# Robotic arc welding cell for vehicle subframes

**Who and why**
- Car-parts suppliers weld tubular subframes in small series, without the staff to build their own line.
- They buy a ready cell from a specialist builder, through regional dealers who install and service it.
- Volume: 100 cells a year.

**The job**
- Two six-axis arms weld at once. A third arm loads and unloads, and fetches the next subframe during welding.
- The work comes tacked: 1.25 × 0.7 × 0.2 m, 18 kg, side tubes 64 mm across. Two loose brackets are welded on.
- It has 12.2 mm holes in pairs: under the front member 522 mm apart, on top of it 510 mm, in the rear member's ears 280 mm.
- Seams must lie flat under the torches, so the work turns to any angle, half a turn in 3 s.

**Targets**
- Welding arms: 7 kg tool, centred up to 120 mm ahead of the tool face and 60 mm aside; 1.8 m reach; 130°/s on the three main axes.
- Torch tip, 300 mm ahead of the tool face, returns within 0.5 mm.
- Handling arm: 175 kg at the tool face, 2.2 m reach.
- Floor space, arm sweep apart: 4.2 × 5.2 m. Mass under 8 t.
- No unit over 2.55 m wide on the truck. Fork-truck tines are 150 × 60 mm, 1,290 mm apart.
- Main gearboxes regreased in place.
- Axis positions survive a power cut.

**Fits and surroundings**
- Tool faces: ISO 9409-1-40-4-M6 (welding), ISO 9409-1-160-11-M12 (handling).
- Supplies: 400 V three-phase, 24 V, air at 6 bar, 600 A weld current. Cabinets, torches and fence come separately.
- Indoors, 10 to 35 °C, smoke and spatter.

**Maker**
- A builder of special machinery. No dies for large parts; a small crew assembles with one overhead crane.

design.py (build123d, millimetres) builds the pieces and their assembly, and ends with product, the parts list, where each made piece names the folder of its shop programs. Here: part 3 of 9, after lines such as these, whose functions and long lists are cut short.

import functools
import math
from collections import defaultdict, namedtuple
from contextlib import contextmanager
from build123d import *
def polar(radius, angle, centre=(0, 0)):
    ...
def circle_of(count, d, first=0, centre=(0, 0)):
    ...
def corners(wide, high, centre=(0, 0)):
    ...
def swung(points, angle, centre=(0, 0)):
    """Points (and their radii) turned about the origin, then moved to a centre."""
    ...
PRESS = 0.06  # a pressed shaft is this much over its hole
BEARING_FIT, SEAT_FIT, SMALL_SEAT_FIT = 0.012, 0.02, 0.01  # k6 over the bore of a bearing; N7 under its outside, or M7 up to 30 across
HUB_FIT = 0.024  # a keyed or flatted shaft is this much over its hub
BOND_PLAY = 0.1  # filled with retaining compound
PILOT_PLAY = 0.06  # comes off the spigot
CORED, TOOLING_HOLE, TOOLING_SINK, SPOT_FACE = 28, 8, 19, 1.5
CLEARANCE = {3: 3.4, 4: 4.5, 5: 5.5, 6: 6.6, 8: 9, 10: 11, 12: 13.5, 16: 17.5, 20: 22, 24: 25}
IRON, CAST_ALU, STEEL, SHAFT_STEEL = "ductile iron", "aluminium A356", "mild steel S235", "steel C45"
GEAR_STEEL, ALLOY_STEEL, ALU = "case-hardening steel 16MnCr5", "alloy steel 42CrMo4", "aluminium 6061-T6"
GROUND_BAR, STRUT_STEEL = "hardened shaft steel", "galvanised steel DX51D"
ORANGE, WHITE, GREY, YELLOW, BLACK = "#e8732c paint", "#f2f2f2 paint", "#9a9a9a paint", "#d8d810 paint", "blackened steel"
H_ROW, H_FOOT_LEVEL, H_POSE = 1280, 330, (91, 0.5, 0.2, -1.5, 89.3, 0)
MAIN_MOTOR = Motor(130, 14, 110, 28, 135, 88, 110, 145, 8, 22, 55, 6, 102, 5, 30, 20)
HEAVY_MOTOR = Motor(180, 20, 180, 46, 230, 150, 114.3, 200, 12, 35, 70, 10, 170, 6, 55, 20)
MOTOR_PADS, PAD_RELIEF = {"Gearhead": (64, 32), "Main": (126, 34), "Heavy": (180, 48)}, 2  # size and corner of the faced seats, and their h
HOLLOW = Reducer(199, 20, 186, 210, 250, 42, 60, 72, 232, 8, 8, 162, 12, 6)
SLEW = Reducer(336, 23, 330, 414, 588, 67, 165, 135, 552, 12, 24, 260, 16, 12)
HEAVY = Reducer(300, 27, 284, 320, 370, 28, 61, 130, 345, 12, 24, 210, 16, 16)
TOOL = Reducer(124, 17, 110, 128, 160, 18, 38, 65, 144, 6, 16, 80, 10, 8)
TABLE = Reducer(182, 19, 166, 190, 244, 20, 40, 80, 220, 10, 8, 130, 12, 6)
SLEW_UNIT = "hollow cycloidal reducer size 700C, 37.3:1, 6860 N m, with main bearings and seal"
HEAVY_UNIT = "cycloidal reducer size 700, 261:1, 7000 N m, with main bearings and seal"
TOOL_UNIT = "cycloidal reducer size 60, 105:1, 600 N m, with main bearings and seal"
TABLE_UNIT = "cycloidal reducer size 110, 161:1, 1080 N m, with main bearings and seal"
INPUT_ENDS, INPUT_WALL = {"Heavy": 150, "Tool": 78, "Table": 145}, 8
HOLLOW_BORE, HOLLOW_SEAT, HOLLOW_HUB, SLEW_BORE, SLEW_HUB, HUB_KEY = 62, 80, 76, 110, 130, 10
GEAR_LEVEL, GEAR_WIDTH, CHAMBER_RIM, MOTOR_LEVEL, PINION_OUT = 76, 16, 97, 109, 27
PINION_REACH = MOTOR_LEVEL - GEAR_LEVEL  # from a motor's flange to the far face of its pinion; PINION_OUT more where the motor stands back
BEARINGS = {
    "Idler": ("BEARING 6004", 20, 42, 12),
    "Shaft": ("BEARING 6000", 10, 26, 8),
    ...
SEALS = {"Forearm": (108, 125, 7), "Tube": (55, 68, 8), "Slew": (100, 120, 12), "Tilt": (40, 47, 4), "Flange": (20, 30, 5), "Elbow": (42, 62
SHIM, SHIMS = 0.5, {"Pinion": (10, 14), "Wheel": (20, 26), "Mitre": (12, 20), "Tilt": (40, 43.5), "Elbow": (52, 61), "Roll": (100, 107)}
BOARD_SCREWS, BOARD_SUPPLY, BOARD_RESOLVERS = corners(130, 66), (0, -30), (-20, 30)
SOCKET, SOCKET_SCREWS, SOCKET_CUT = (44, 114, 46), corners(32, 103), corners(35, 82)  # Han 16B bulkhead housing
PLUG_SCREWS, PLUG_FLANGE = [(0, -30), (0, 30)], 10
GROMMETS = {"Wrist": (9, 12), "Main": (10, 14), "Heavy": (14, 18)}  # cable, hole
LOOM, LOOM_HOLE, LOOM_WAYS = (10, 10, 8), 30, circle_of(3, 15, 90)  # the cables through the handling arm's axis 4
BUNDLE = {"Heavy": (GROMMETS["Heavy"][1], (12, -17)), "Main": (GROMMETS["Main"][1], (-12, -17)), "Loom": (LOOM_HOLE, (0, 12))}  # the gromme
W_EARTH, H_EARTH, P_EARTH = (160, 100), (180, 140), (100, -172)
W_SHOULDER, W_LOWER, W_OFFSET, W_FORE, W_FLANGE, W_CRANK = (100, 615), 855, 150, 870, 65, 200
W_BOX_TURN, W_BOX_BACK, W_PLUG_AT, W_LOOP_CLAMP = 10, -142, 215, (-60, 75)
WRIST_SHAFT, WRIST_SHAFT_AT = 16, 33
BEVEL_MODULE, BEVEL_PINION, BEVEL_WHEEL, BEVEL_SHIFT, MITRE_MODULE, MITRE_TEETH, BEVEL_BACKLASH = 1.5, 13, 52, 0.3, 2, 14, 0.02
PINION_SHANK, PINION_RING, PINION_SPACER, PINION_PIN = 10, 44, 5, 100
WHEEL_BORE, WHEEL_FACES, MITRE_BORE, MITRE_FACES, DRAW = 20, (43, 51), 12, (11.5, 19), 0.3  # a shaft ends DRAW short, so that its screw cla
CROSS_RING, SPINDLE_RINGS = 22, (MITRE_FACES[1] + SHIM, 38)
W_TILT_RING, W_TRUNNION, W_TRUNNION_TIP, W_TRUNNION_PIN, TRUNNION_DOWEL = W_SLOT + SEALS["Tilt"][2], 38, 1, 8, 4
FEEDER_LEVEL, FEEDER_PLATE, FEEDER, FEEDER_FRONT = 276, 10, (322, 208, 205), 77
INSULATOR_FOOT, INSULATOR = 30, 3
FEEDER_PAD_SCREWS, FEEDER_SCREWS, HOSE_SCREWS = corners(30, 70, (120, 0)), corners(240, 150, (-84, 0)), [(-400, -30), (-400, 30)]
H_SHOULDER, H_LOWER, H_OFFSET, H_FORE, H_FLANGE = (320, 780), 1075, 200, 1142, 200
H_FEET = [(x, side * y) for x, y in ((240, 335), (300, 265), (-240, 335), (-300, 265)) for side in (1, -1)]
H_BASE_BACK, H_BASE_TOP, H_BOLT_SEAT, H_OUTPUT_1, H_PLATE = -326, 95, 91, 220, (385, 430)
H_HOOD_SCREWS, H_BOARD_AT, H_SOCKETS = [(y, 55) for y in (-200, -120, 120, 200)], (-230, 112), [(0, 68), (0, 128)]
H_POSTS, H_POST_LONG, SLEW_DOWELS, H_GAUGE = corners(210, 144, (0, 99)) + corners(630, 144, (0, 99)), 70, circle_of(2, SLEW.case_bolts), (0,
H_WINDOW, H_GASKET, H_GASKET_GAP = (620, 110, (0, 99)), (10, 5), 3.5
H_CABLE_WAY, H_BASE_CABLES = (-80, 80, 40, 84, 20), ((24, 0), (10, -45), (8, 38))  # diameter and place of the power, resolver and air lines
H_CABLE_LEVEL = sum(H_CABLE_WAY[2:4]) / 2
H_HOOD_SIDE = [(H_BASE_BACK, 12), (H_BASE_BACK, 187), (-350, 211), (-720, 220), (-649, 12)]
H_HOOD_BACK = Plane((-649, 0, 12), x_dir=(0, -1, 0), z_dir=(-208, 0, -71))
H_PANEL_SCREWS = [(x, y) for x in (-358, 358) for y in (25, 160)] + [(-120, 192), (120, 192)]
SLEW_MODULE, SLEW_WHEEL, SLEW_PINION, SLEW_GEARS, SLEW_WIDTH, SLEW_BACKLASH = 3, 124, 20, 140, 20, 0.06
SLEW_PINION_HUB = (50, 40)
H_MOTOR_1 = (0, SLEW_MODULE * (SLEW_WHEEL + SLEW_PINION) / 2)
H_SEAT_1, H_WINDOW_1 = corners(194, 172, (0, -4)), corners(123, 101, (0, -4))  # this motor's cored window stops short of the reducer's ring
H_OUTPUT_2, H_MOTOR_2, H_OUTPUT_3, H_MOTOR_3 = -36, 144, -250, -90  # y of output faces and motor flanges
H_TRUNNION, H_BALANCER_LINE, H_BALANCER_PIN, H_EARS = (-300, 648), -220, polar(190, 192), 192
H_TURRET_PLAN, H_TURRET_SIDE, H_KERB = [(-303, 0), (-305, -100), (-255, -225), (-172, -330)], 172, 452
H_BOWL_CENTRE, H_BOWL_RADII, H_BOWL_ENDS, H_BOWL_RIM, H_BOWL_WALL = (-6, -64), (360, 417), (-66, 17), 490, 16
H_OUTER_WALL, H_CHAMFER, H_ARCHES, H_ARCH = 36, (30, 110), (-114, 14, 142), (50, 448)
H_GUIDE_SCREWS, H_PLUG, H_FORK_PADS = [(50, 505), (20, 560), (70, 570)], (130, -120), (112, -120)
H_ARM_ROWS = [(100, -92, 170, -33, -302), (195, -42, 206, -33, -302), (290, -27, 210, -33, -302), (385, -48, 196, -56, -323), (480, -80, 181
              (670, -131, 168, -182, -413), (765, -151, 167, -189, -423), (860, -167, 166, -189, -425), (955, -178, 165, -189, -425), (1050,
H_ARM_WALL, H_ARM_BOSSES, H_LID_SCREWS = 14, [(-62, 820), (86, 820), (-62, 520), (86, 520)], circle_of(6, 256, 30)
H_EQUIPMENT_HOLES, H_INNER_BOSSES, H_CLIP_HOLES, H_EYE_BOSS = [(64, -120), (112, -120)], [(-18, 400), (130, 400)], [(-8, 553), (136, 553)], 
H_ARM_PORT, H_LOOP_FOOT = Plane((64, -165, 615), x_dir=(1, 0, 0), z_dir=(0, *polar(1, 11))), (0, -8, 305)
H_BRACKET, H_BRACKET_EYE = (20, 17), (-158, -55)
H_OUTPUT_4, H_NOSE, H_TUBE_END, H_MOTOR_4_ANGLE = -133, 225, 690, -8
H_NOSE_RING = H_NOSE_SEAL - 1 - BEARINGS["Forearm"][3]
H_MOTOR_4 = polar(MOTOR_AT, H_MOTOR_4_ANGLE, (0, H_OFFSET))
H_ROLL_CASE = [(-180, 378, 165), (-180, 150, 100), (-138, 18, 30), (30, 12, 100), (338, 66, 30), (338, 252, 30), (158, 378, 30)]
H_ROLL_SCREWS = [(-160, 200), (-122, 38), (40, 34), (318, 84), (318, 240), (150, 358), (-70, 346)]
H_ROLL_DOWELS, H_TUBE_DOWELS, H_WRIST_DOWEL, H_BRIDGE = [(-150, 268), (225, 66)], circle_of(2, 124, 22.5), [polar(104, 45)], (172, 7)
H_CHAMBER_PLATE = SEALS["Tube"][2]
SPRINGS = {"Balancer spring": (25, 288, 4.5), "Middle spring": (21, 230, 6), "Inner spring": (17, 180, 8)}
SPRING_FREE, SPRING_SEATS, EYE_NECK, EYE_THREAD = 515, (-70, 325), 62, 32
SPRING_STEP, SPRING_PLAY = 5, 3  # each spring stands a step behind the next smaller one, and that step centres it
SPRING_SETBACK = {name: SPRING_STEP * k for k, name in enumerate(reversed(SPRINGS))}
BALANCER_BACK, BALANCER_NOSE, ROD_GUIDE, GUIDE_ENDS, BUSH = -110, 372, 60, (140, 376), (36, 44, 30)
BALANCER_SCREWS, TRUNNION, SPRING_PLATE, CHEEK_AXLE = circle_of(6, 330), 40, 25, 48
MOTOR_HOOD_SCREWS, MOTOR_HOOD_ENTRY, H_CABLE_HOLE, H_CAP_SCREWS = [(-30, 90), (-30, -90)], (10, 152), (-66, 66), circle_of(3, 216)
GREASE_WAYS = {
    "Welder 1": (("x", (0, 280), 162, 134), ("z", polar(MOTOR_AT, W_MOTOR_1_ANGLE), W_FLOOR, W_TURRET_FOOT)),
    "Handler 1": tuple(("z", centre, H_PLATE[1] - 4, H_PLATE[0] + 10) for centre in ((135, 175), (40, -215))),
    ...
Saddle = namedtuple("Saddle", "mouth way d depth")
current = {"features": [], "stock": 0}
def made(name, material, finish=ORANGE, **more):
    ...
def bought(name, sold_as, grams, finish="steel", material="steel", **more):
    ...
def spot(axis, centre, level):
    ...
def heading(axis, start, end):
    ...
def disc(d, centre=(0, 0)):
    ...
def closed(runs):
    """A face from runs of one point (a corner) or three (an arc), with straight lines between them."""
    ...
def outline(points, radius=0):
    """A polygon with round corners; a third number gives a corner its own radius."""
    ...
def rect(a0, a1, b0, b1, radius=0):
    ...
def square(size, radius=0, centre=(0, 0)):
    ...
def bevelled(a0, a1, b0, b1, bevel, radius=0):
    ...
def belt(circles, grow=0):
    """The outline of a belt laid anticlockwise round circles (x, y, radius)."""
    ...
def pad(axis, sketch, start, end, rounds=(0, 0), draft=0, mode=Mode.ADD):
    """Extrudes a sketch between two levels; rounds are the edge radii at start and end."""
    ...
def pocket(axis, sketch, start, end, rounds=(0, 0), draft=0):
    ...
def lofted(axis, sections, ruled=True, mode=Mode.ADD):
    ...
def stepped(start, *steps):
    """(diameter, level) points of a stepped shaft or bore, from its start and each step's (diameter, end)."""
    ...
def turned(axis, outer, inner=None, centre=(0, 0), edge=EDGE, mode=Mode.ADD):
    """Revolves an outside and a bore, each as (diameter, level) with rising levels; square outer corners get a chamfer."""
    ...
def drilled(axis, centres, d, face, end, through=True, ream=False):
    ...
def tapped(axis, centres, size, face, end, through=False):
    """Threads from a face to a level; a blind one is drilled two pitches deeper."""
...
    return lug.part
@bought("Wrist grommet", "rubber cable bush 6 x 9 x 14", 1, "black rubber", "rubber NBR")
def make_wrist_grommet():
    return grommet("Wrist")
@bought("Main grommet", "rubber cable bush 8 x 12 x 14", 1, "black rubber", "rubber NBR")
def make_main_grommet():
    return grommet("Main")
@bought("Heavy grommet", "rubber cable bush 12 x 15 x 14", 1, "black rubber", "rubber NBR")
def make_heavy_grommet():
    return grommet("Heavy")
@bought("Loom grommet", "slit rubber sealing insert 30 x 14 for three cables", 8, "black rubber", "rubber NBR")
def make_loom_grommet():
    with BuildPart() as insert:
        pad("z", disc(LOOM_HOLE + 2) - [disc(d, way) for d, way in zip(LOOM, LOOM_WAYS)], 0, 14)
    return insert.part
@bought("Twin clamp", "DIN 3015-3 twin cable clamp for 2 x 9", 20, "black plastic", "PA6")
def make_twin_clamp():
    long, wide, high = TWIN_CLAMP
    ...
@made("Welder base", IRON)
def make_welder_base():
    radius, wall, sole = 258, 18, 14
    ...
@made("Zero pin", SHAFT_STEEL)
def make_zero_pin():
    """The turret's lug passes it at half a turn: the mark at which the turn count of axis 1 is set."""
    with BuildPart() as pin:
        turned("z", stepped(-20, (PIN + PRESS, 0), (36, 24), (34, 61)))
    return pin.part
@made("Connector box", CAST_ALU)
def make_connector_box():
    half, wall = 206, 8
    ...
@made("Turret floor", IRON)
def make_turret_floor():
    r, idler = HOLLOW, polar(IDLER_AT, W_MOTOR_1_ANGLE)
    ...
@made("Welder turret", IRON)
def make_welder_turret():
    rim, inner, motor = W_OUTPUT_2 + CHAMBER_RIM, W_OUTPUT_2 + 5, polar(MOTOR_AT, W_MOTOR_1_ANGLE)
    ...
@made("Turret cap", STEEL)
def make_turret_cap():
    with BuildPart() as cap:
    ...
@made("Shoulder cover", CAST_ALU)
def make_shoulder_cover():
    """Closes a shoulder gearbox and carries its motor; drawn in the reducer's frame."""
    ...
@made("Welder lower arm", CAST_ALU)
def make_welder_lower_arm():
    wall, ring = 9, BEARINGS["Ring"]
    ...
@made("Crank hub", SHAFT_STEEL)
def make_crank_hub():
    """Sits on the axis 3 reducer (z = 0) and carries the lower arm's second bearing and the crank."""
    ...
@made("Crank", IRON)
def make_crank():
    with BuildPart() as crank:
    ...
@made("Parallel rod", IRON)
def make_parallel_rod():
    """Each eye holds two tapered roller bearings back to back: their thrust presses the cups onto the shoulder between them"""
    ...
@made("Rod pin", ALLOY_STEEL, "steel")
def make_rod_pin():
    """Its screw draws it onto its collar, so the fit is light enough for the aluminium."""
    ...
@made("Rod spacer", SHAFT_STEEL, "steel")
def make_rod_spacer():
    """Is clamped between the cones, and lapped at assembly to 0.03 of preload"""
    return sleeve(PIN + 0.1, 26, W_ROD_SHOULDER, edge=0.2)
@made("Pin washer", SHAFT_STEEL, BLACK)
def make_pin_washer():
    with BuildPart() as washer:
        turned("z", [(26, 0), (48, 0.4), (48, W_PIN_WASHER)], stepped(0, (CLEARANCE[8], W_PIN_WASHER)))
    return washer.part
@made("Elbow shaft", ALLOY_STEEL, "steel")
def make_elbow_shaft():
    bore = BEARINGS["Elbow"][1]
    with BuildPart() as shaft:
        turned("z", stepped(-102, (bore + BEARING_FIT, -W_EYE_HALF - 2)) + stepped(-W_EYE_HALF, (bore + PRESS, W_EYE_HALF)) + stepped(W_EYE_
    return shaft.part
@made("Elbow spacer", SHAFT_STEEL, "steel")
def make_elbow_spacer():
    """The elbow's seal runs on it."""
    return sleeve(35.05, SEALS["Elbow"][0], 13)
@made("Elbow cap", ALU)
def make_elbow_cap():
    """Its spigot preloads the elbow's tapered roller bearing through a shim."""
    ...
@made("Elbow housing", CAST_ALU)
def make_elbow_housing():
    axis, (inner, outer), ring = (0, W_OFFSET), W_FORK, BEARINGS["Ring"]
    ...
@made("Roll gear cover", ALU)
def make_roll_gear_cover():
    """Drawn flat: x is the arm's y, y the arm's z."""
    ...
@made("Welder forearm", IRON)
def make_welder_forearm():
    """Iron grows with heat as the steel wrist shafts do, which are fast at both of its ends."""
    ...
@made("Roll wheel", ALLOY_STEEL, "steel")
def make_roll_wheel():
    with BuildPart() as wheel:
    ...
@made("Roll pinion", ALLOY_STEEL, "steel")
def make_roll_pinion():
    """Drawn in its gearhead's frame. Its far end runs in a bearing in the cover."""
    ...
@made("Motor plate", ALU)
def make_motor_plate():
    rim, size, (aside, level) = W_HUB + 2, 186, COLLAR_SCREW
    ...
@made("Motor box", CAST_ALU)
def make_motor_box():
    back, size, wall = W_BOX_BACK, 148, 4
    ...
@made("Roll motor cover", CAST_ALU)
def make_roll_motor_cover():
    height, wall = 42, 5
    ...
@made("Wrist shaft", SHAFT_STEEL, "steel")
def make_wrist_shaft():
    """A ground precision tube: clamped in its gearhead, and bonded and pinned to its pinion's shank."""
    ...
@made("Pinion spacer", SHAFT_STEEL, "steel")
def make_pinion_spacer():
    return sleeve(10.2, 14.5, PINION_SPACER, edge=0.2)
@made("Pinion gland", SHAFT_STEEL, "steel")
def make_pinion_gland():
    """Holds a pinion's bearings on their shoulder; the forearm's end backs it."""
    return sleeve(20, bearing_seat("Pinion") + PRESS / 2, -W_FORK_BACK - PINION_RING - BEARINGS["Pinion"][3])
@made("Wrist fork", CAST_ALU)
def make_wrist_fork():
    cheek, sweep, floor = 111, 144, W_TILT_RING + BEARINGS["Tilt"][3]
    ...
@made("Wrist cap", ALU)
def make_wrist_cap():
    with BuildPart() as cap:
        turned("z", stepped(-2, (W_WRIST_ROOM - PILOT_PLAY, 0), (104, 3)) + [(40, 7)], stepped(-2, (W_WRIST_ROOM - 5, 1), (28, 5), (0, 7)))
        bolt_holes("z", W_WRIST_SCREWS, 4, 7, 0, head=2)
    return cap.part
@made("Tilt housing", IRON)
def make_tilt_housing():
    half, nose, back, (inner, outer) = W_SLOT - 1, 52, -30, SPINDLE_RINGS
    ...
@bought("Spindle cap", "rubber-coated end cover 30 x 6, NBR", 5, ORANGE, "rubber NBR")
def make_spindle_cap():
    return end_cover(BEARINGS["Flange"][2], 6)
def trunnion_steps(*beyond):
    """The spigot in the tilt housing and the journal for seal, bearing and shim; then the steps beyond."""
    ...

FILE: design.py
WHEEL_SEAT = (SHIMS["Wheel"][1], WHEEL_FACES[0] - SHIM), (WHEEL_BORE + HUB_FIT, WHEEL_FACES[1] - DRAW)
MITRE_ROOM = (30.5, 15.5)


def trunnion_tongues():
    """The spigot straddles the flange's mitre gear to the middle of the housing, and each of its two tongues is pinned there"""
    d, outside = BEARINGS["Flange"][2], (W_TRUNNION + PRESS) / 2
    pocket("x", disc(d), outside + 1, -outside - 1)
    for side in (1, -1):
        current["features"].append(Saddle(spot("x", (0, 0), side * outside), heading("x", side, 0), d, outside - 2))
        drilled("y", [(0, W_TRUNNION_PIN)], TRUNNION_DOWEL, side * outside, side * (d / 2 - 1), ream=True)


def gear_end(d, shoulder, end):
    """The flat and the end thread of a gear's seat."""
    flat(d, *sorted((shoulder, end)))
    tapped("z", [(0, 0)], 4, end, end + math.copysign(10, shoulder - end))


@made("Drive trunnion", ALLOY_STEEL, "steel")
def make_drive_trunnion():
    with BuildPart() as trunnion:
        turned("z", trunnion_steps(*WHEEL_SEAT), stepped(W_TRUNNION_TIP, MITRE_ROOM, (0, WHEEL_FACES[1] - DRAW)))
        gear_end(WHEEL_BORE, WHEEL_FACES[0] - SHIM, WHEEL_FACES[1] - DRAW)
        trunnion_tongues()
    return trunnion.part


@made("Hollow trunnion", ALLOY_STEEL, "steel")
def make_hollow_trunnion():
    with BuildPart() as trunnion:
        turned("z", trunnion_steps(), stepped(W_TRUNNION_TIP, MITRE_ROOM, (26, 20), (20, CROSS_RING), (bearing_seat("Cross"), 39)))
        trunnion_tongues()
    return trunnion.part


@made("Cross gland", SHAFT_STEEL, "steel")
def make_cross_gland():
    return sleeve(19, bearing_seat("Cross") + PRESS, 5, edge=0.3)


@made("Cross spacer", SHAFT_STEEL, "steel")
def make_cross_spacer():
    return flat_piece(disc(MITRE_BORE + 3) - disc(MITRE_BORE + 1), CROSS_RING - MITRE_FACES[1] - SHIM)


@made("Flange spacer", SHAFT_STEEL, "steel")
def make_flange_spacer():
    """As long as the housing's shoulder, so that the matched bearings take their own preload."""
    return sleeve(17.1, 20.5, SPINDLE_RINGS[1] - SPINDLE_RINGS[0] - BEARINGS["Flange"][3], edge=0.2)


@made("Cross shaft", ALLOY_STEEL, "steel")
def make_cross_shaft():
    start = MITRE_FACES[0] + DRAW
    with BuildPart() as shaft:
        turned("z", stepped(start, (MITRE_BORE + BEARING_FIT, CROSS_RING + BEARINGS["Cross"][3]), (15.5, 39.5), *WHEEL_SEAT), edge=0.3)
        gear_end(MITRE_BORE, MITRE_FACES[1] + SHIM, start)
        gear_end(WHEEL_BORE, WHEEL_FACES[0] - SHIM, WHEEL_FACES[1] - DRAW)
    return shaft.part


@made("Welder flange", ALLOY_STEEL)
def make_welder_flange():
    """Tool face to ISO 9409-1-40-4-M6."""
    start, (inner, outer), (_, journal, _, width) = MITRE_FACES[0] + DRAW, SPINDLE_RINGS, BEARINGS["Flange"]
    with BuildPart() as flange:
        turned("z", stepped(start, (MITRE_BORE + BEARING_FIT, inner + DRAW), (journal + BEARING_FIT, outer + width), (SEALS["Flange"][0], 54), (30, 57), (50, W_FLANGE)),
               stepped(start, (0, W_FLANGE - 5), (25, W_FLANGE)), edge=0.3)
        gear_end(MITRE_BORE, inner, start)
        tapped("z", circle_of(4, 40, 45), 6, W_FLANGE, 57, through=True)
        drilled("z", [(20, 0)], 6, W_FLANGE, 57, ream=True)
    return flange.part


def bevel_teeth(module, count, mate, front, back, small, shift=0):
    """A straight bevel gear along +z with its cone's apex at the origin and a gap toward +x; its teeth end at a share, small, of the cone."""
    r, cone = module * count / 2, math.atan2(count, mate)
    on_back = lambda rise, angle=0: Vector(*polar(r + rise * math.cos(cone), angle), module * mate / 2 - rise * math.sin(cone))
    virtual, thinned, pitch = count / math.cos(cone), BEVEL_BACKLASH / 2 - 2 * shift * module * math.tan(math.radians(20)), on_back(0)
    rises = [module * (shift + share) for share in (-1.25, -0.7, -0.3, 0, 0.3, 0.7, 1.05)]
    flank = [(rise, 180 / count - half_tooth(module, virtual, module * virtual / 2 + rise, thinned) / math.cos(cone)) for rise in rises]
    rays = [*(on_back(a, b) for a, b in flank), on_back(2 * module), *(on_back(a, -b) for a, b in flank[::-1])]
    gap = [ray * (pitch.dot(pitch) / ray.dot(pitch)) for ray in rays]
    tip, heel = on_back((shift + 1) * module), on_back((shift - 2) * module)
    section = [(0, 0, front), (heel.X * small - 0.5, 0, front), heel * small, tip * small, tip, heel, (heel.X, 0, back), (0, 0, back)]
    revolve(Face(Wire.make_polygon(section)), Axis.Z)
    cutter = Solid.make_loft([Wire.make_polygon([p * k for p in gap]) for k in (small - 0.02, 1.03)], True)
    add([cutter.rotate(Axis.Z, 360 * k / count) for k in range(count)], mode=Mode.SUBTRACT)


@bought("Bevel pinion", "hardened and ground bevel gear module 1.5, 13 teeth, on a shank 10, lapped with its wheel", 60)
def make_bevel_pinion():
    back = PINION_RING - SHIM
    with BuildPart() as gear:
        bevel_teeth(BEVEL_MODULE, BEVEL_PINION, BEVEL_WHEEL, 30, back, 0.76, BEVEL_SHIFT)
        turned("z", stepped(back - 1, (PINION_SHANK + BEARING_FIT / 2, PINION_RING + BEARINGS["Pinion"][3]), (PINION_SHANK - BOND_PLAY, PINION_PIN + 10)))
        drilled("y", [(0, PINION_PIN)], 3, PINION_SHANK / 2, -PINION_SHANK / 2)
    return gear.part

@bought("Bevel wheel", "hardened and ground bevel gear module 1.5, 52 teeth, D-bore 20, lapped with its pinion", 280)
def make_bevel_wheel():
    front, back = (level - WRIST_SHAFT_AT for level in WHEEL_FACES)
    with BuildPart() as gear:
        bevel_teeth(BEVEL_MODULE, BEVEL_WHEEL, BEVEL_PINION, front, back, 0.76, -BEVEL_SHIFT)
        pocket("z", flatted(WHEEL_BORE), 0, back)
    return gear.part


@bought("Mitre gear", "hardened and ground mitre gear module 2, 14 teeth, D-bore 12, lapped as a pair", 22)
def make_mitre_gear():
    with BuildPart() as gear:
        bevel_teeth(MITRE_MODULE, MITRE_TEETH, MITRE_TEETH, *MITRE_FACES, 0.68)
        pocket("z", disc(40) - disc(29.5), 0, MITRE_FACES[1])
        pocket("z", flatted(MITRE_BORE), 0, MITRE_FACES[1])
    return gear.part


@made("Feeder plate", ALU, "#5c6410 paint")
def make_feeder_plate():
    plan = [(148, -48), (148, 48), (84, 48), (84, 100), (-330, 100), (-470, 50), (-470, -50), (-330, -100), (84, -100), (84, -48)]
    with BuildPart() as plate:
        pad("z", outline(plan, 8), 0, FEEDER_PLATE)
        bolt_holes("z", FEEDER_PAD_SCREWS + FEEDER_SCREWS, 8, FEEDER_PLATE, 0)
        drilled("z", [(x, y) for x in (-290, -150, -84, -20) for y in (-40, 40)], 9, FEEDER_PLATE, 0)  # for other feeders, and the feeder's lead
        drilled("z", [(x, y) for x in (-310, -280, -250, -150, -120, 66) for y in (-86, 86)], FEEDER_PLATE, FEEDER_PLATE, 0)  # for cable ties
        tapped("z", HOSE_SCREWS, 8, FEEDER_PLATE, 0, through=True)
        tapped("z", [W_LOOP_CLAMP], 6, FEEDER_PLATE, 0, through=True)
    return plate.part


@bought("Wire feeder", "four-roll robot wire feeder 42 V 4 A with gas valve, Euro torch socket and insulating feet", 7000, "#3a3a3a paint", "aluminium")
def make_wire_feeder():
    """Its threads are bushes in four moulded feet, which keep the weld voltage off the arm"""
    long, wide, high = FEEDER
    front, back = FEEDER_FRONT, FEEDER_FRONT - long
    with BuildPart() as feeder:
        pad("x", bevelled(-wide / 2, wide / 2, 0, high, 12, 6), back, front, (4, 4))
        pad("x", rect(-58, 48, 4, high + 2, 3), back - 4, front + 4)
        for x in (back + 30, front - 70):
            pad("x", disc(12, (-60, high + 4)), x, x + 40, (2, 2))  # hinges of the lid
        for side in (1, -1):
            pocket("y", rect(back + 6, front - 6, high - 24, high - 22), side * wide / 2, side * (wide / 2 - 1))
        turned("x", stepped(front, (84, front + 12), (52, front + 34), (30, front + 48)), stepped(front, (0, front + 24), (18, front + 48)), centre=(-42, 102), edge=2)
        for y, z, d, out in ((-8, 155, 28, 22), (-8, 50, 30, 22), (18, 128, 18, 26), (18, 78, 18, 26), (74, 126, 32, 20), (74, 80, 32, 20), (74, 34, 32, 20), (84, 182, 22, 8), (-84, 182, 22, 8), (-84, 22, 22, 8)):
            pad("x", disc(d, (y, z)), front, front + out, (0, 2))
        for y, z, d, out in ((78, 178, 28, 20), (0, 172, 36, 18), (30, 60, 30, 24), (-84, 182, 22, 8), (-84, 22, 22, 8)):
            pad("x", disc(d, (y, z)), back, back - out, (0, 2))
        for centre in FEEDER_SCREWS:
            pad("z", disc(INSULATOR_FOOT, centre), -INSULATOR, 0)
        tapped("z", FEEDER_SCREWS, 8, -INSULATOR, 15)
    return feeder.part


@made("Hose holder", CAST_ALU, "#d8dae6 paint")
def make_hose_holder():
    """Takes the pull of the hose pack behind the feeder."""
    eye = (0, 66)
    with BuildPart() as holder:
        pad("z", rect(-466, -345, -50, 50, 6), 0, 8)
        pad("x", disc(78, eye), -470, -425, (4, 4))
        pad("x", rect(-48, 48, 4, 56, 4), -436, -426)
        for side in (1, -1):
            pad("y", outline([(-464, 4), (-350, 4), (-350, 14), (-395, 24), (-424, 54), (-436, 54)]), side * 43, side * 49)
        pocket("x", disc(54, eye), -471, -420)
        faced("z", 0, -1)
        bolt_holes("z", HOSE_SCREWS, 8, 8, 0, head=8 - SPOT_FACE)
    return holder.part


# ---------------------------------------------------------------- Handling arm


@made("Handler base", IRON)
def make_handler_base():
    sole, roof = 12, 52
    half = [(H_BASE_BACK, 394, 0), (290, 394, 180), (414, 262, 70), (408, 190, 20)]
    recess = [(H_BASE_BACK + 20, 374, 15), (281, 374, 160), (393, 255, 50), (388, 195, 20)]
    with BuildPart() as base:
        pad("z", outline([(x, -y, r) for x, y, r in half] + [(325, 0, 260)] + half[::-1]), sole, H_BASE_TOP)
        lofted("z", [(H_BASE_TOP, bevelled(-322, 322, -368, 368, 185, 30)), (135, outline(circle_of(8, 510, 22.5), 30))])
        pad("z", outline(circle_of(12, 462, 15), 20), 130, 178, (0, 4))
        turned("z", [(372, 170), (356, H_OUTPUT_1 + 3)], edge=0)
        for side in (1, -1):
            pad("y", outline([(H_BASE_BACK + 4, 90), (H_BASE_BACK + 4, 140, 6), (-180, 158), (-180, 90)]), side * 100, side * 120)
        pocket("z", outline([(x, -y, r) for x, y, r in recess] + [(298, 0, 260)] + recess[::-1]), sole, roof)
        for front, back in ((H_FEET[k], H_FEET[k + 2]) for k in (0, 1, 4, 5)):
            pad("z", belt([(*front, 25), (*back, 25)]), 0, roof)
        turned("z", [(570, sole), (560, 72), (440, 112), (330, 150), (310, 170), (SLEW_BORE + 10, 170), (SLEW_BORE + 10, H_OUTPUT_1 + 4)], edge=0, mode=Mode.SUBTRACT)
        pocket("x", rect(*H_CABLE_WAY), H_BASE_BACK, -240)  # cable way
        faced("z", 0, -1)
        faced("z", H_OUTPUT_1 + 3, 1)
        bored("z", SLEW.output, H_OUTPUT_1 + 3, H_OUTPUT_1)
        bolt_holes("z", output_screws(SLEW, angle=180 / SLEW.out_count), SLEW.out_screw, H_OUTPUT_1, 170)
        tooling_holes("z", corners(380, 700), H_BASE_TOP, roof)
        bored("z", 48, H_BASE_TOP, H_BOLT_SEAT, H_FEET)
        bolt_holes("z", H_FEET, 24, 0, H_BOLT_SEAT)
        tapped("x", H_HOOD_SCREWS, 10, H_BASE_BACK, H_BASE_BACK + 24)
        bored("z", 24, H_BASE_TOP + 14, H_BASE_TOP, [H_GAUGE])
        dowel_holes("z", [H_GAUGE], 12, H_BASE_TOP, H_BASE_TOP - 18)  # a sprung gauge pin between it and the turret's lug zeroes axis 1
    return base.part


def hood_window(grow=0):
    wide, high, centre = H_WINDOW
    return outline(corners(wide + 2 * grow, high + 2 * grow, centre), 6 + grow)


@made("Connector hood", CAST_ALU)
def make_connector_hood():
    """A floor and a bulkhead shut the board and the wiring in behind the socket plate. The bay for the plugs is open below, for the floor cables"""
    half, wall, inside = 392, 8, H_BASE_BACK - 10
    with BuildPart() as hood:
        pad("y", outline(H_HOOD_SIDE), -half, half)
        fillet([e for e in hood.edges() if e.length > 300 and abs(e.center().Y) > half - 1 and e.center().Z > 200], 22)
        pad("y", outline([(-640, 216), (-650, 221), (-706, 221), (-712, 218)]), 24 - half, half - 24)
        pocket("y", outline([(inside, 0), (inside, 182), (-354, 202), (-704, 211), (-633, 0)]), wall - half, half - wall, (12, 12))
        pocket(H_HOOD_BACK, rect(-342, 342, -20, 178, 20), 1, -20)
        for screw in swung(BOARD_SCREWS, 0, H_BOARD_AT):
            pad("x", disc(7, screw), inside, inside - 8)
        bulkhead, sill = inside - H_POST_LONG + H_GASKET_GAP, H_HOOD_SIDE[0][1]
        pad("z", rect(bulkhead, inside + 1, 1 - half, half - 1), sill, sill + wall)
        pad("x", outline([(1 - half, sill), (half - 1, sill), (half - 1, 207, 22), (1 - half, 207, 22)]) - hood_window(), bulkhead + wall, bulkhead)
        for post in H_POSTS:
            pad("x", disc(14, post), bulkhead + 22, inside - H_POST_LONG)
        pocket("x", rect(*H_CABLE_WAY), H_BASE_BACK, inside)
        faced("x", H_BASE_BACK, 1)
        bolt_holes("x", H_HOOD_SCREWS, 10, H_BASE_BACK, inside)
        tapped("x", [H_EARTH], 6, H_BASE_BACK, inside, through=True)
        tapped("x", swung(BOARD_SCREWS, 0, H_BOARD_AT), 3, inside - 8, inside)
        tapped("x", H_POSTS, 6, inside - H_POST_LONG, inside - H_POST_LONG + 17)
        tapped(H_HOOD_BACK, H_PANEL_SCREWS, 6, 0, -12, through=True)
    return hood.part


@made("Socket plate", STEEL)
def make_socket_plate():
    """Closes the hood's bulkhead, with seats for two Han 16B housings"""
    plan = rect(-325, 325, 19, 179, 6) - [outline(swung(SOCKET_CUT, 90, centre), 3) for centre in H_SOCKETS]
    return flat_piece(plan, 5, {6: H_POSTS}, {4: [p for centre in H_SOCKETS for p in swung(SOCKET_SCREWS, 90, centre)]})


@bought("Plate gasket", "self-adhesive closed-cell EPDM foam strip 10 x 5, 1.5 m", 11, "black rubber", "foam")
def make_plate_gasket():
    """The bosses of the plate's screws leave it squeezed by 30%"""
    wide, thick = H_GASKET
    with BuildPart() as gasket:
        pad("z", hood_window(wide) - hood_window(), 0, thick)
    return gasket.part


@bought("Entry seal", "slit rubber sealing insert 160 x 44 for three cables", 75, "black rubber", "rubber NBR")
def make_entry_seal():
    with BuildPart() as insert:
        pad("z", offset(rect(*H_CABLE_WAY), 2, mode=Mode.PRIVATE) - [disc(d, (y, H_CABLE_LEVEL)) for d, y in H_BASE_CABLES], 0, 10)
    return insert.part


@made("Hood panel", STEEL)
def make_hood_panel():
    with BuildPart() as panel:
        pad("z", outline([(-376, 4, 3), (376, 4, 3), (374, 204, 30), (-374, 204, 30)]), 0, 3)
        bolt_holes("z", H_PANEL_SCREWS, 6, 3, 0)
    return panel.part


@bought("Slew reducer case", SLEW_UNIT, 108000, ORANGE)
def make_slew_reducer_case():
    r = SLEW
    with BuildPart() as case:
        turned("z", [(r.body, r.lip + 0.1), (444, r.under), (r.flange, r.under), (r.flange, r.over)], stepped(r.lip + 0.1, (r.carrier + 0.1, r.length - 5), (506, r.over)))
        slot = Solid.make_box(40, 32, 80, Plane((r.case_bolts / 2 - 13, -16, r.under - 2)))
        add([slot.rotate(Axis.Z, 360 * (k + 0.5) / r.case_count) for k in range(r.case_count)], mode=Mode.SUBTRACT)
        bolt_holes("z", case_screws(r), r.case_screw, r.over - 20, r.over)
        drilled("z", swung(SLEW_DOWELS[:1], 90), 12, r.over, r.under, ream=True)
        pocket("z", belt([(0, step - r.case_bolts / 2, 6) for step in (-1.5, 1.5)]), r.over, r.under)  # the second dowel stands in a radial slot
    return case.part


@bought("Slew reducer output", SLEW_UNIT, 68000, ORANGE)
def make_slew_reducer_output():
    return hollow_output(SLEW, SLEW_HUB, SLEW_HUB, SLEW.length - 16)


@bought("Slew reducer input", SLEW_UNIT, 5500)
def make_slew_reducer_input():
    return hollow_input(SLEW, SLEW_BORE, SLEW_HUB, SLEW_GEARS, SLEW_WIDTH)


@bought("Heavy reducer case", HEAVY_UNIT, 20000, ORANGE)
def make_heavy_reducer_case():
    return solid_case(HEAVY)


@bought("Heavy reducer output", HEAVY_UNIT, 64000, ORANGE)
def make_heavy_reducer_output():
    return solid_output(HEAVY, HEAVY_MOTOR)


@bought("Heavy reducer input", HEAVY_UNIT, 900)
def make_heavy_reducer_input():
    return solid_input(HEAVY, HEAVY_MOTOR, INPUT_ENDS["Heavy"])


@bought("Tool reducer case", TOOL_UNIT, 2200, ORANGE)
def make_tool_reducer_case():
    return solid_case(TOOL)


@bought("Tool reducer output", TOOL_UNIT, 4600, ORANGE)
def make_tool_reducer_output():
    return solid_output(TOOL, MAIN_MOTOR)


@bought("Tool reducer input", TOOL_UNIT, 250)
def make_tool_reducer_input():
    return solid_input(TOOL, MAIN_MOTOR, INPUT_ENDS["Tool"])


@bought("Table reducer case", TABLE_UNIT, 5600, WHITE)
def make_table_reducer_case():
    return solid_case(TABLE)


@bought("Table reducer output", TABLE_UNIT, 13000, WHITE)
def make_table_reducer_output():
    return solid_output(TABLE, MAIN_MOTOR)


@bought("Table reducer input", TABLE_UNIT, 500)
def make_table_reducer_input():
    return solid_input(TABLE, MAIN_MOTOR, INPUT_ENDS["Table"])


def reducer_seat(axis, r, output, inward, centre=(0, 0)):
    """The face, pilot bore and tapped holes for a reducer whose output face lies at a level."""
    face = output + inward * r.over
    faced(axis, face, -inward, disc(r.flange + 2, centre))
    bored(axis, r.body, face, face + inward * 15, [centre], through=True)
    pocket(axis, disc(r.body + 4, centre), face + inward * 15, output + inward * (r.length + 4))
    tapped(axis, case_screws(r, centre), r.case_screw, face, face + inward * max(2 * r.case_screw, 17))


@made("Slew wheel", SHAFT_STEEL, "steel")
def make_slew_wheel():
    with BuildPart() as wheel:
        pad("z", disc(SLEW_MODULE * (SLEW_WHEEL + 2)), 0, SLEW_WIDTH)
        bored("z", SLEW_HUB, SLEW_WIDTH, 0, through=True)
        tooling_holes("z", circle_of(2, 250), SLEW_WIDTH, 0)
        drilled("z", circle_of(6, 250, 30), 60, SLEW_WIDTH, 0)
        if not current["stock"]:
            spur_teeth(SLEW_MODULE, SLEW_WHEEL, 0, SLEW_WIDTH, SLEW_BACKLASH)
            keyway(HUB_KEY, SLEW_HUB / 2 + 3.3, 0, SLEW_WIDTH)
    return wheel.part


@made("Slew pinion", GEAR_STEEL, "steel")
def make_slew_pinion():
    _, end = SLEW_PINION_HUB
    with BuildPart() as gear:
        turned("z", stepped(0, (SLEW_MODULE * (SLEW_PINION + 2), SLEW_WIDTH), SLEW_PINION_HUB), stepped(0, (HEAVY_MOTOR.shaft, end)))
        spur_teeth(SLEW_MODULE, SLEW_PINION, 0, SLEW_WIDTH, SLEW_BACKLASH)
        keyed_bore(HEAVY_MOTOR, 0, end)
        set_screw_holes(HEAVY_MOTOR, *SLEW_PINION_HUB)
    return gear.part


@made("Heavy motor cover", CAST_ALU)
def make_heavy_motor_cover():
    m, height, wall = HEAVY_MOTOR, 30, 5
    with BuildPart() as cover:
        pad("z", bevelled(-92, 92, -92, 92, 24, 12), 0, height, (0, 6), draft=2)
        for corner in circle_of(4, 256, 45):
            turned("z", [(62, 0), (64, height)], centre=corner, edge=0, mode=Mode.SUBTRACT)  # room for the key to the motor's screws
        pocket("z", disc(m.bore), 0, height - wall, (0, 6), draft=4)
        faced("z", 0, -1)
        bolt_holes("z", circle_of(4, m.lid, 45), m.lid_screw, height, 0, head=23)
        drilled("x", [(0, 12)], GROMMETS["Heavy"][1], 92, 68)  # cable entry
    return cover.part

@made("Handler turret", IRON)
def make_handler_turret():
    (foot, deck), face, back = H_PLATE, H_OUTPUT_2 + HEAVY.over, 122
    wall = outline([(345, foot + 2), (520, 643), (320, 800), (84, 836), (50, 748, 70), (-200, 745, 10), (-200, deck - 5), (200, deck - 5), (200, foot + 2)]) + (disc(486, H_SHOULDER) & rect(0, 600, 500, 1020))
    recess = outline([(420, 560), (320, 538, 60), (177, 578), (215, 440), (325, 440)], 14)
    ear = belt([(*H_TRUNNION, 58), (-150, H_TRUNNION[1], 95)])
    outer, (tube, seal_seat, seal_width) = H_BALANCER_LINE - H_EARS, SEALS["Slew"]
    low, high = H_BOWL_RADII
    bowl = Pos(*H_BOWL_CENTRE) * Rot(Z=H_BOWL_ENDS[0]) * (Plane.XZ * outline([(200, foot), (low, foot), (high, H_BOWL_RIM), (high - H_BOWL_WALL, H_BOWL_RIM), (low, deck - 4), (200, deck - 4)]))
    with BuildPart() as turret:
        pad("y", outline([(-H_TURRET_SIDE, foot, 0), (H_TURRET_SIDE, foot, 0), (H_TURRET_SIDE, 535), (-40, 738), (-H_TURRET_SIDE, 738)], 20), outer, outer - H_OUTER_WALL)
        pad("y", ear, outer, outer - 48)
        pad("z", disc(600) + rect(-150, 155, 0, 316, 20) + closed([*([corner] for corner in H_TURRET_PLAN), [(-H_TURRET_SIDE, outer)], [(H_TURRET_SIDE, outer)], [(H_TURRET_SIDE, 0)]]), foot, deck - 4)
        kerb = H_TURRET_PLAN + [(-H_TURRET_SIDE, outer)]
        pad("z", outline(kerb + [(x + H_BOWL_WALL + 4, y) for x, y in reversed(kerb)]), deck - 4, H_KERB)
        pocket("x", Pos(outer - H_OUTER_WALL, foot) * outline([(H_CHAMFER[0], 0), (0, H_CHAMFER[1]), (0, 0)]), -200, 200)
        pad("x", Pos(outer, deck - 4) * outline([(0, 0), (40, 0), (0, 80)]), -H_TURRET_SIDE + 24, -30)  # haunch under the outer ear
        revolve(bowl, Axis((*H_BOWL_CENTRE, 0), (0, 0, 1)), H_BOWL_ENDS[1] - H_BOWL_ENDS[0])
        for x in H_ARCHES:
            pad("y", rect(x - H_ARCH[0] / 2, x + H_ARCH[0] / 2, foot, H_ARCH[1] - H_ARCH[0] / 2) + disc(H_ARCH[0], (x, H_ARCH[1] - H_ARCH[0] / 2)), outer + 15, outer - 48)
        pad("z", square(186, 12, H_MOTOR_1), deck - 10, deck - PAD_RELIEF)
        motor_pad("z", "Heavy", H_MOTOR_1, deck, 1, sweep=H_SEAT_1)
        pad("z", rect(-30, 30, -388, -304, 6), foot + 5, 287, draft=2)  # calibration lug
        pad("z", rect(326, 370, face + 8, face + 52, 8), foot + 60, 228, (0, 4))  # finger
        pad("y", wall, face + 4, back)
        pad("y", disc(HEAVY.flange + 2, H_SHOULDER), face, face + 10)
        pad("y", disc(414, H_SHOULDER) - disc(376, H_SHOULDER), back - 5, 168)
        pad("y", bevelled(215, 425, 675, 885, 18), back - 5, H_MOTOR_2)
        pad("y", ear, H_BALANCER_LINE + H_EARS, face + 6)
        pad("y", rect(-108, -32, 740, 785, 6), face + 12, back - 12)
        pad("z", outline([(-104, back - 2), (-104, 190), (-196, back - 2)], 4), deck - 10, 588)
        for x in H_FORK_PADS:
            pad("y", rect(x - 18, x + 18, 590, 730, 17), back - 5, back + 14)
        pad("x", rect(62, 118, 590, 720, 6), -195, -212, (0, 4))
        pad("y", offset(recess, 14, mode=Mode.PRIVATE) & rect(0, 600, deck, 800), back - 2, back + 4)
        pocket("y", recess, back + 4, face + 24)
        pocket("y", rect(-170, 60, deck + 12, 545, 20), face, back - 18)
        pocket("y", outline([(-178, deck + 4), (180, deck + 4), (135, 600), (75, 722), (-178, 722)], 15), face + 26, back - 22)
        pocket("y", disc(110, (-125, H_TRUNNION[1])), face + 27, -6)
        pocket("y", disc(436, H_SHOULDER), face + 36, back - 26)
        pocket("z", Rot(Z=90) * disc(470), foot, foot + 12)
        pocket("z", disc(tube + 8), foot, deck + 14)  # cable way
        bored("z", seal_seat, foot + 12, foot + 12 + seal_width)
        dowel_holes("z", SLEW_DOWELS, 12, foot, foot + 17)
        dowel_holes("z", [H_GAUGE], 12, 287, 305)
        faced("z", foot, -1, disc(SLEW.flange - 8))
        faced("y", H_MOTOR_2, 1)
        faced("y", 316, 1)
        tapped("z", case_screws(SLEW), SLEW.case_screw, foot, foot + 24)
        heavy_pilot("z", H_MOTOR_1, foot, deck, H_WINDOW_1)
        tapped("z", circle_of(4, HEAVY_MOTOR.bolts, 45, H_MOTOR_1), HEAVY_MOTOR.screw, deck, deck - 23)
        tapped("z", swung(PLUG_SCREWS, 0, H_PLUG), 5, deck - 4, deck - 14)
        reducer_seat("y", HEAVY, H_OUTPUT_2, 1, H_SHOULDER)
        motor_seat("y", HEAVY_MOTOR, H_SHOULDER, H_MOTOR_2, H_OUTPUT_2 + HEAVY.length + 4)
        drilled("y", [H_TRUNNION], TRUNNION, face + 6, H_BALANCER_LINE + H_EARS, ream=True)
        drilled("y", [H_TRUNNION], TRUNNION, outer - 48, outer, ream=True)
        tooling_holes("z", [(-140, -330), (100, -330), (135, 296), (-130, 296)], foot, deck - 4)
        tooling_holes("y", [(222, 525), (310, 520)], face + 4, face + 24)
        tooling_holes("y", [(-70, 765)], face + 12, back - 12)
        bolt_holes("y", H_GUIDE_SCREWS, 10, outer - 48, outer)
        tapped("y", [(x, z) for x in H_FORK_PADS for z in (660, 708)], 16, back + 14, back - 10)  # for fork pockets
        grease_ways(*GREASE_WAYS["Handler 1"], *GREASE_WAYS["Handler 2"])
    return turret.part


@made("Cable guide", CAST_ALU)
def make_cable_guide():
    """Leads the harness from the turret into the middle of axis 2."""
    back, rim, path = H_BALANCER_LINE - H_EARS, -322, [(60, 520, 80), (*H_SHOULDER, 92)]
    with BuildPart() as guide:
        pad("y", belt(path), back, back + 18)
        pad("y", belt(path) & rect(150, 500, 400, 900), back + 10, rim)
        pocket("y", belt(path, -8), back + 18, rim)
        faced("y", back, -1)
        tapped("y", H_GUIDE_SCREWS, 10, back, back + 18, through=True)
    return guide.part


def arm_section(back, front, inner, outer, wall=0):
    crease = (inner + outer) / 2 - 12
    back, front, inner, outer = back + wall, front - wall, inner - 1.1 * wall, outer + 1.1 * wall
    return outline([(back + 10, inner), (back, crease, 60), (back + 10, outer), (front - 40, outer), (front, crease, 60), (front - 10, inner)], 14)


@made("Handler lower arm", IRON)
def make_handler_lower_arm():
    top, flange, lid, outer = (0, H_LOWER), H_OUTPUT_3 + 3, -320, -424
    with BuildPart() as room:
        lofted("z", [(z, arm_section(*row, H_ARM_WALL)) for z, *row in H_ARM_ROWS], ruled=False)
        pocket("y", disc(426, top), flange - 15, 0)
        pocket("y", disc(304, top), -440, 0)
        pocket("x", outline([(-440, 946), (-360, 1020), (0, 1020), (0, 1100), (-440, 1100)]), -300, 300)
        pocket("z", square(1000), 0, 116)
        pocket("y", disc(270), H_OUTPUT_2 - 30, 0)
    with BuildPart() as arm:
        lofted("z", [(z, arm_section(*row)) for z, *row in H_ARM_ROWS], ruled=False)
        pocket("x", outline([(-440, 968), (-368, 1035, 150), (lid - 4, 1090), (lid - 4, 1300), (-440, 1300)]), -300, 300)
        pocket("y", disc(402, top) + rect(-201, 201, 954, H_LOWER), flange - 2, 0)
        turned("y", [(282, lid - 4), (352, -296), (370, -270), (370, flange)], centre=top, edge=0)
        turned("y", [(284, -306), (292, -186), (400, -180), (404, -50), (396, H_OUTPUT_2 + 6)], edge=0)
        pad("y", disc(96, H_BALANCER_PIN), -120, H_BALANCER_LINE + 14)
        lofted("x", [(x, square(size, 8, H_EYE_BOSS)) for x, size in ((-160, 60), (-188, 60), (-204, 32))])
        pad("x", rect(-236, -194, 896, 944, 6), -150, -186, (0, 4))  # damper pad
        pad("y", outline([(-36, 800), (-66, 826), (-52, 850), (-36, 850)], 3), -196, -184)
        pad("y", rect(-22, 150, 540, 566, 10), -150, -118)
        pocket("y", rect(26, 102, 536, 570), -118, -123)  # seat of the cable clip
        pocket("y", square(2400), outer, outer - 20)
        for x, z in H_ARM_BOSSES:
            pocket("y", disc(34, (x, z)), outer, outer + 2) if z > 600 else pad("y", disc(34, (x, z)), -370, -390)
        for boss in H_INNER_BOSSES:
            pad("y", disc(34, boss), -72, -44)
        add(room.part, mode=Mode.SUBTRACT)
        pocket("y", disc(252), H_OUTPUT_2 - 30, -310)
        pocket("y", disc(344), H_OUTPUT_2 - 30, -138)
        pocket("y", rect(-60, 118, 0, 130), H_OUTPUT_2 - 30, -280)
        pocket("y", disc(240, top), H_OUTPUT_3 - 30, -430)
        pocket("y", disc(276, top), lid, -430)
        pocket("y", outline([(-30, 858), (-30, 812), (14, 768), (62, 768), (108, 812), (108, 858)], 12), -170, -220)  # hand hole
        for hole, centre in BUNDLE.values():
            drilled(H_ARM_PORT, [centre], hole, 2, -22)  # cable way
        faced("y", H_OUTPUT_2 + 6, 1)
        for centre, face, output in (((0, 0), H_OUTPUT_2 + 6, H_OUTPUT_2), (top, flange, H_OUTPUT_3)):
            bored("y", HEAVY.output, face, output, [centre])
            bolt_holes("y", output_screws(HEAVY, centre), HEAVY.out_screw, output, output - 30)
            tooling_holes("y", circle_of(2, 100, 90, centre), output, output - 30, [output])
        bored("y", 50, H_BALANCER_LINE + 14, H_BALANCER_LINE + 66, [H_BALANCER_PIN])
        tapped("y", swung(H_LID_SCREWS, 0, top), 6, lid, lid + 12)
        tapped("y", H_INNER_BOSSES, 10, -44, -56)
        tapped("y", H_CLIP_HOLES, 10, -118, -130)
        tapped("x", [H_EYE_BOSS], 12, -204, -184)  # for a lifting eye
        for boss in H_ARM_BOSSES:
            face = outer + 2 if boss[1] > 600 else -390
            tapped("y", [boss], 10, face, face + 10)
    return arm.part


@made("Elbow lid", STEEL)
def make_elbow_lid():
    with BuildPart() as lid:
        pad("z", disc(272), 0, 3)
        bolt_holes("z", H_LID_SCREWS, 6, 3, 0)
    return lid.part


@made("Balancer housing", IRON)
def make_balancer_housing():
    """z runs from the trunnions to the rod's eye."""
    back, front = BALANCER_BACK, BALANCER_NOSE
    with BuildPart() as housing:
        turned("z", [(322, back + 1), (322, 310), (290, 338), (110, 352), (90, front)], edge=0)
        pad("z", outline(circle_of(6, 384), 70), back, back + 55)
        pad("y", disc(110), 1 - H_EARS, H_EARS - 1)
        pad("x", rect(-40, 40, -62, 10, 6), -150, -174, (0, 4))
        pocket("z", disc(300), back, SPRING_SEATS[1] - len(SPRINGS) * SPRING_STEP, (0, 3))
        for name, (_, outside, _) in SPRINGS.items():
            pocket("z", disc(outside + SPRING_PLAY), back, SPRING_SEATS[1] - SPRING_SETBACK[name])
        faced("z", back, -1)
        faced("z", front, 1)
        bored("z", ROD_GUIDE, front, SPRING_SEATS[1], through=True)
        tooling_holes("z", circle_of(4, 130), SPRING_SEATS[1], 352)  # they vent it too
        tapped("z", BALANCER_SCREWS, 10, back, back + 22)
        for side in (1, -1):
            faced("y", side * (H_EARS - 1), side)
            bored("y", BUSH[1], side * (H_EARS - 1), side * (H_EARS - 1 - BUSH[2]))
    return housing.part


@bought("Bronze bush", "sintered bronze bush 36 x 44 x 30", 110, "bronze", "phosphor bronze")
def make_bronze_bush():
    bore, outside, length = BUSH
    return sleeve(bore, outside + PRESS, length)


@made("Rod guide", SHAFT_STEEL, "steel")
def make_rod_guide():
    """Is pressed into the balancer's nose and reaches into the springs: a bush in each end holds the rod, and the spring plate clear of the wall"""
    (start, end), (_, seat, length) = GUIDE_ENDS, BUSH
    with BuildPart() as guide:
        turned("z", stepped(start, (ROD_GUIDE - 1, SPRING_SEATS[1] - 3)) + stepped(SPRING_SEATS[1], (ROD_GUIDE + PRESS, BALANCER_NOSE), (ROD_GUIDE + 6, end)), stepped(start, (seat, start + length), (40, end - length), (seat, end)))
    return guide.part


@made("Balancer cap", CAST_ALU)
def make_balancer_cap():
    with BuildPart() as cap:
        pad("z", outline(circle_of(6, 384), 70), 0, 12, draft=3)
        turned("z", [(304, 10), (296, 22), (196, 24), (186, 32), (176, 32), (84, 45), (80, 48)], edge=0)
        turned("z", [(280, 0), (270, 8), (170, 14), (70, 36)], edge=0, mode=Mode.SUBTRACT)
        faced("z", 0, -1)
        bolt_holes("z", BALANCER_SCREWS, 10, 0, 12)
        tapped("z", [(0, 0)], 16, 48, 36, through=True)  # for the jack screw that holds the springs while the eye is pinned
    return cap.part


def balancer_reach():
    (x, z), = swung([H_BALANCER_PIN], -H_POSE[1], H_SHOULDER)
    return math.dist((x, z), H_TRUNNION), math.degrees(math.atan2(z - H_TRUNNION[1], x - H_TRUNNION[0]))


@made("Balancer rod", GROUND_BAR, "steel")
def make_balancer_rod():
    end = round(balancer_reach()[0] - EYE_NECK, 2)
    with BuildPart() as rod:
        turned("z", stepped(SPRING_SEATS[0], (BUSH[0] - PILOT_PLAY, end)), edge=0.4)
        tapped("z", [(0, 0)], 20, SPRING_SEATS[0], SPRING_SEATS[0] + 36)
        tapped("z", [(0, 0)], 24, end, end - EYE_THREAD - 6)
    return rod.part


@bought("Rod eye", "rod end housing, bore 62, with collar and M24 shank", 680, ORANGE, threads=[{"male": True, "d": 24, "pitch": 3, "from": [0, 0, -EYE_NECK], "to": [0, 0, -EYE_NECK - EYE_THREAD]}])
def make_rod_eye():
    """Its collar is drawn onto the rod's end with twice the springs' greatest force, so that the thread feels no cycles."""
    with BuildPart() as eye:
        pad("y", disc(82), -12, 12)
        turned("z", stepped(-EYE_NECK - EYE_THREAD, (24, -EYE_NECK), (36, -52)) + [(23, -46), (23, -30)], edge=0)
        pocket("y", disc(bearing_seat("Balancer")), -15, 15)
    return eye.part


@made("Spring plate", STEEL, BLACK)
def make_spring_plate():
    """A step centres each spring, and a recess centres the plate on the rod"""
    seats = [SPRING_PLATE - SPRING_SETBACK[name] for name in SPRINGS]
    steps = [(outside - 2 * wire - SPRING_PLAY, seat + SPRING_STEP) for (wire, outside, _), seat in zip(SPRINGS.values(), seats)]
    with BuildPart() as plate:
        turned("z", stepped(0, (SPRINGS["Balancer spring"][1], seats[0]), *steps), stepped(0, (CLEARANCE[20], SPRING_PLATE), (BUSH[0], SPRING_PLATE + SPRING_STEP)))
    return plate.part


def coil(wire, outside, _):
    return sleeve(outside - 2 * wire, outside, SPRING_SEATS[1] - SPRING_SEATS[0], edge=0)


@made("Balancer spring", "spring steel", BLACK)
def make_balancer_spring():
    return coil(*SPRINGS["Balancer spring"])


@made("Middle spring", "spring steel", BLACK)
def make_middle_spring():
    return coil(*SPRINGS["Middle spring"])


@made("Inner spring", "spring steel", BLACK)
def make_inner_spring():
    return coil(*SPRINGS["Inner spring"])


@made("Trunnion pin", ALLOY_STEEL)
def make_trunnion_pin():
    with BuildPart() as pin:
        turned("z", stepped(-28, (BUSH[0] - PILOT_PLAY, -0.8), (TRUNNION + PRESS + 0.02, 48)), edge=1)
        tapped("z", [(0, 0)], 12, 48, 28)  # for the puller
    return pin.part


@made("Balancer pin", ALLOY_STEEL, "steel")
def make_balancer_pin():
    with BuildPart() as pin:
        turned("z", stepped(-52, (50 + PRESS, 1), (39, 4), (BEARINGS["Balancer"][1] + BEARING_FIT, 24)))
        tapped("z", [(0, 0)], 12, 24, -2)
    return pin.part


@made("Balancer washer", SHAFT_STEEL, BLACK)
def make_balancer_washer():
    with BuildPart() as washer:
        turned("z", stepped(0, (39, 2.3), (68, 8)), stepped(0, (13.5, 8)))
    return washer.part


@made("Arm housing", IRON)
def make_arm_housing():
    axis, face, rim = (0, H_OFFSET), H_OUTPUT_3 + HEAVY.over, H_OUTPUT_4 - CHAMBER_RIM
    motor = H_OUTPUT_4 - GEAR_LEVEL - GEAR_WIDTH + PINION_REACH + PINION_OUT
    with BuildPart() as housing:
        pad("x", outline(H_ROLL_CASE), rim, motor - 3)
        pad("x", outline(H_ROLL_CASE) & rect(-200, 168, 0, 400), motor - 4, -125, (0, 8))
        motor_pad("x", "Main", H_MOTOR_4, motor, 1, H_MOTOR_4_ANGLE)
        turned("x", [(250, -130), (240, -60), (240, 150), (250, 160), (250, H_NOSE)], centre=axis, edge=0)
        turned("y", [(390, face), (390, -122), (270, H_MOTOR_3 - 5), (250, H_MOTOR_3)], edge=0)
        pad("y", outline([(-128, 60), (150, 60), (150, 220), (-128, 220)], 10), face + 70, H_MOTOR_3 - 8)
        pad("y", rect(90, 190, 140, 250, 12), 80, 134, (0, 5))
        pad("y", square(36, 5, (-190, 340)), 190, 260, (0, 3))
        for side in (1, -1):
            pad("y", belt([(side * x, z, 17) for x, z in H_EQUIPMENT_HOLES]), -140, H_MOTOR_3)
        for x in (-92, 96):
            pad("y", rect(x - 18, x + 18, 290, 344, 6), 20, 44)  # lug for extra equipment
            tooling_holes("y", [(x, 331)], 20, 44)
        pocket("y", rect(-94, 94, -94, 94, 8), H_MOTOR_3 - PAD_RELIEF, 200)
        motor_pad("y", "Heavy", (0, 0), H_MOTOR_3, 1)
        turned("x", [(214, H_OUTPUT_4 - 4), (214, -106), (176, -96), (176, 100), (190, 110), (190, H_NOSE)], centre=axis, edge=0, mode=Mode.SUBTRACT)
        for y, z, d, deep in ((102, 333, 56, 85), (172, 308, 44, 45), (112, 58, 38, 85), (258, 79, 30, 45), (-112, 92, 40, 60)):
            pocket("x", disc(d, (y, z)), rim, rim + deep, (0, 8))
        gear_chamber("x", lambda z: H_OUTPUT_4 - z, axis, H_MOTOR_4_ANGLE)
        faced("x", rim, -1)
        faced("x", H_NOSE, 1)
        bored("x", bearing_seat("Forearm"), H_NOSE, H_NOSE_RING, [axis])
        inner_motor_seat("x", H_MOTOR_4, motor, H_OUTPUT_4 - HOLLOW.length + 2, H_MOTOR_4_ANGLE)
        tooling_holes("x", [(235, 292), (190, 60), (280, 262)], rim, motor - 3, [rim])
        tapped("x", H_ROLL_SCREWS, 8, rim, rim + 18)
        tapped("x", swung(MOTOR_HOOD_SCREWS, 0, H_MOTOR_4), 6, motor - 3, motor - 17)
        dowel_holes("x", H_ROLL_DOWELS, 8, rim, rim + 15)
        pocket("x", disc(LOOM_HOLE, H_CABLE_HOLE), rim, -124)  # cable way
        tapped("y", both_sides(H_EQUIPMENT_HOLES), 12, H_MOTOR_3, H_MOTOR_3 - 14)
        reducer_seat("y", HEAVY, H_OUTPUT_3, 1)
        heavy_pilot("y", (0, 0), H_OUTPUT_3 + HEAVY.length + 4, H_MOTOR_3)
        tapped("y", circle_of(4, HEAVY_MOTOR.bolts, 45), HEAVY_MOTOR.screw, H_OUTPUT_3 + HEAVY.length + 4, H_MOTOR_3, through=True)
        grease_ways(*GREASE_WAYS["Handler 3"], *GREASE_WAYS["Handler 4"])
    return housing.part


@made("Harness bracket", ALU)
def make_harness_bracket():
    """Holds the upper end of the elbow's loop"""
    (thick, foot), holes = H_BRACKET, [-x for x, _ in H_EQUIPMENT_HOLES]
    eye = square(2 * (H_BRACKET_EYE[1] - H_MOTOR_3), 12, H_BRACKET_EYE)
    with BuildPart() as bracket:
        pad("z", eye + rect(H_BRACKET_EYE[0], holes[0] + 16, H_MOTOR_3, H_MOTOR_3 + foot), 0, thick)
        for hole, centre in BUNDLE.values():
            drilled("z", swung([centre], 180, H_BRACKET_EYE), hole, thick, 0)
        bolt_holes("y", [(x, thick / 2) for x in holes], 12, H_MOTOR_3, H_MOTOR_3 + foot)
    return bracket.part


@made("Motor hood", CAST_ALU)
def make_motor_hood():
    """Covers the axis 4 motor."""
    length, wall = 285, 5
    with BuildPart() as hood:
        pad("z", rect(-83, 83, -83, 83, 22), 0, 42, (0, 4))
        pad("z", rect(-44, -16, -99, 99, 10), 0, 8)
        pad("z", bevelled(-76, 76, -71.5, 76, 16, 6), 40, length, (0, 4))
        pocket("z", rect(-76, 76, -76, 76, 18), 0, 34)
        pocket("z", bevelled(wall - 76, 76 - wall, -68, 76 - wall, 14, 4), 33, length - wall)
        faced("z", 0, -1)
        bolt_holes("z", MOTOR_HOOD_SCREWS, 6, 0, 8)
        drilled("x", [MOTOR_HOOD_ENTRY], GROMMETS["Main"][1], -76, -70)  # cable entry
    return hood.part


@made("Chamber plate", ALU)
def make_chamber_plate():
    """Shuts the axis 4 gears off from the harness, which runs dry between it and the cover"""
    with BuildPart() as plate:
        pad("z", outline(H_ROLL_CASE) - disc(LOOM_HOLE, H_CABLE_HOLE), 0, H_CHAMBER_PLATE)
        bored("z", SEALS["Tube"][1], H_CHAMBER_PLATE, 0, [(0, H_OFFSET)], through=True)
        bolt_holes("z", H_ROLL_SCREWS, 8, H_CHAMBER_PLATE, 0)
        drilled("z", H_ROLL_DOWELS, 8, H_CHAMBER_PLATE, 0, ream=True)
    return plate.part


@made("Arm gear cover", CAST_ALU)
def make_arm_gear_cover():
    rim, axis = H_OUTPUT_4 - CHAMBER_RIM, (0, H_OFFSET)
    face = rim - H_CHAMBER_PLATE
    with BuildPart() as cover:
        pad("x", outline(H_ROLL_CASE), face, rim - 16, draft=3)
        pad("x", outline([(0.94 * (y - 70) + 70, 0.92 * (z - 195) + 195, r) for y, z, r in H_ROLL_CASE]), rim - 12, rim - 50, draft=24)
        pocket("x", belt([(*axis, 126), (*H_CABLE_HOLE, 16), (*H_MOTOR_4, 44)]), face, rim - 42, draft=6)
        pocket("x", disc(150, axis), rim - 41, rim - 51, draft=5)
        faced("x", face, 1)
        faced("x", rim - 50, -1)
        bolt_holes("x", H_ROLL_SCREWS, 8, rim - 50, face, head=rim - 15)
        tapped("x", swung(H_CAP_SCREWS, 0, axis), 6, rim - 50, rim - 42, through=True)
    return cover.part


@made("Harness cap", CAST_ALU)
def make_harness_cap():
    with BuildPart() as cap:
        pad("z", belt([(*p, 11) for p in H_CAP_SCREWS]), 0, 8, draft=3)
        turned("z", [(194, 0), (192, 8), (176, 12), (142, 13), (140, 16), (126, 20)], edge=0)
        turned("z", [(150, 0), (112, 14)], edge=0, mode=Mode.SUBTRACT)
        faced("z", 0, -1)
        bolt_holes("z", H_CAP_SCREWS, 6, 0, 8)
    return cap.part
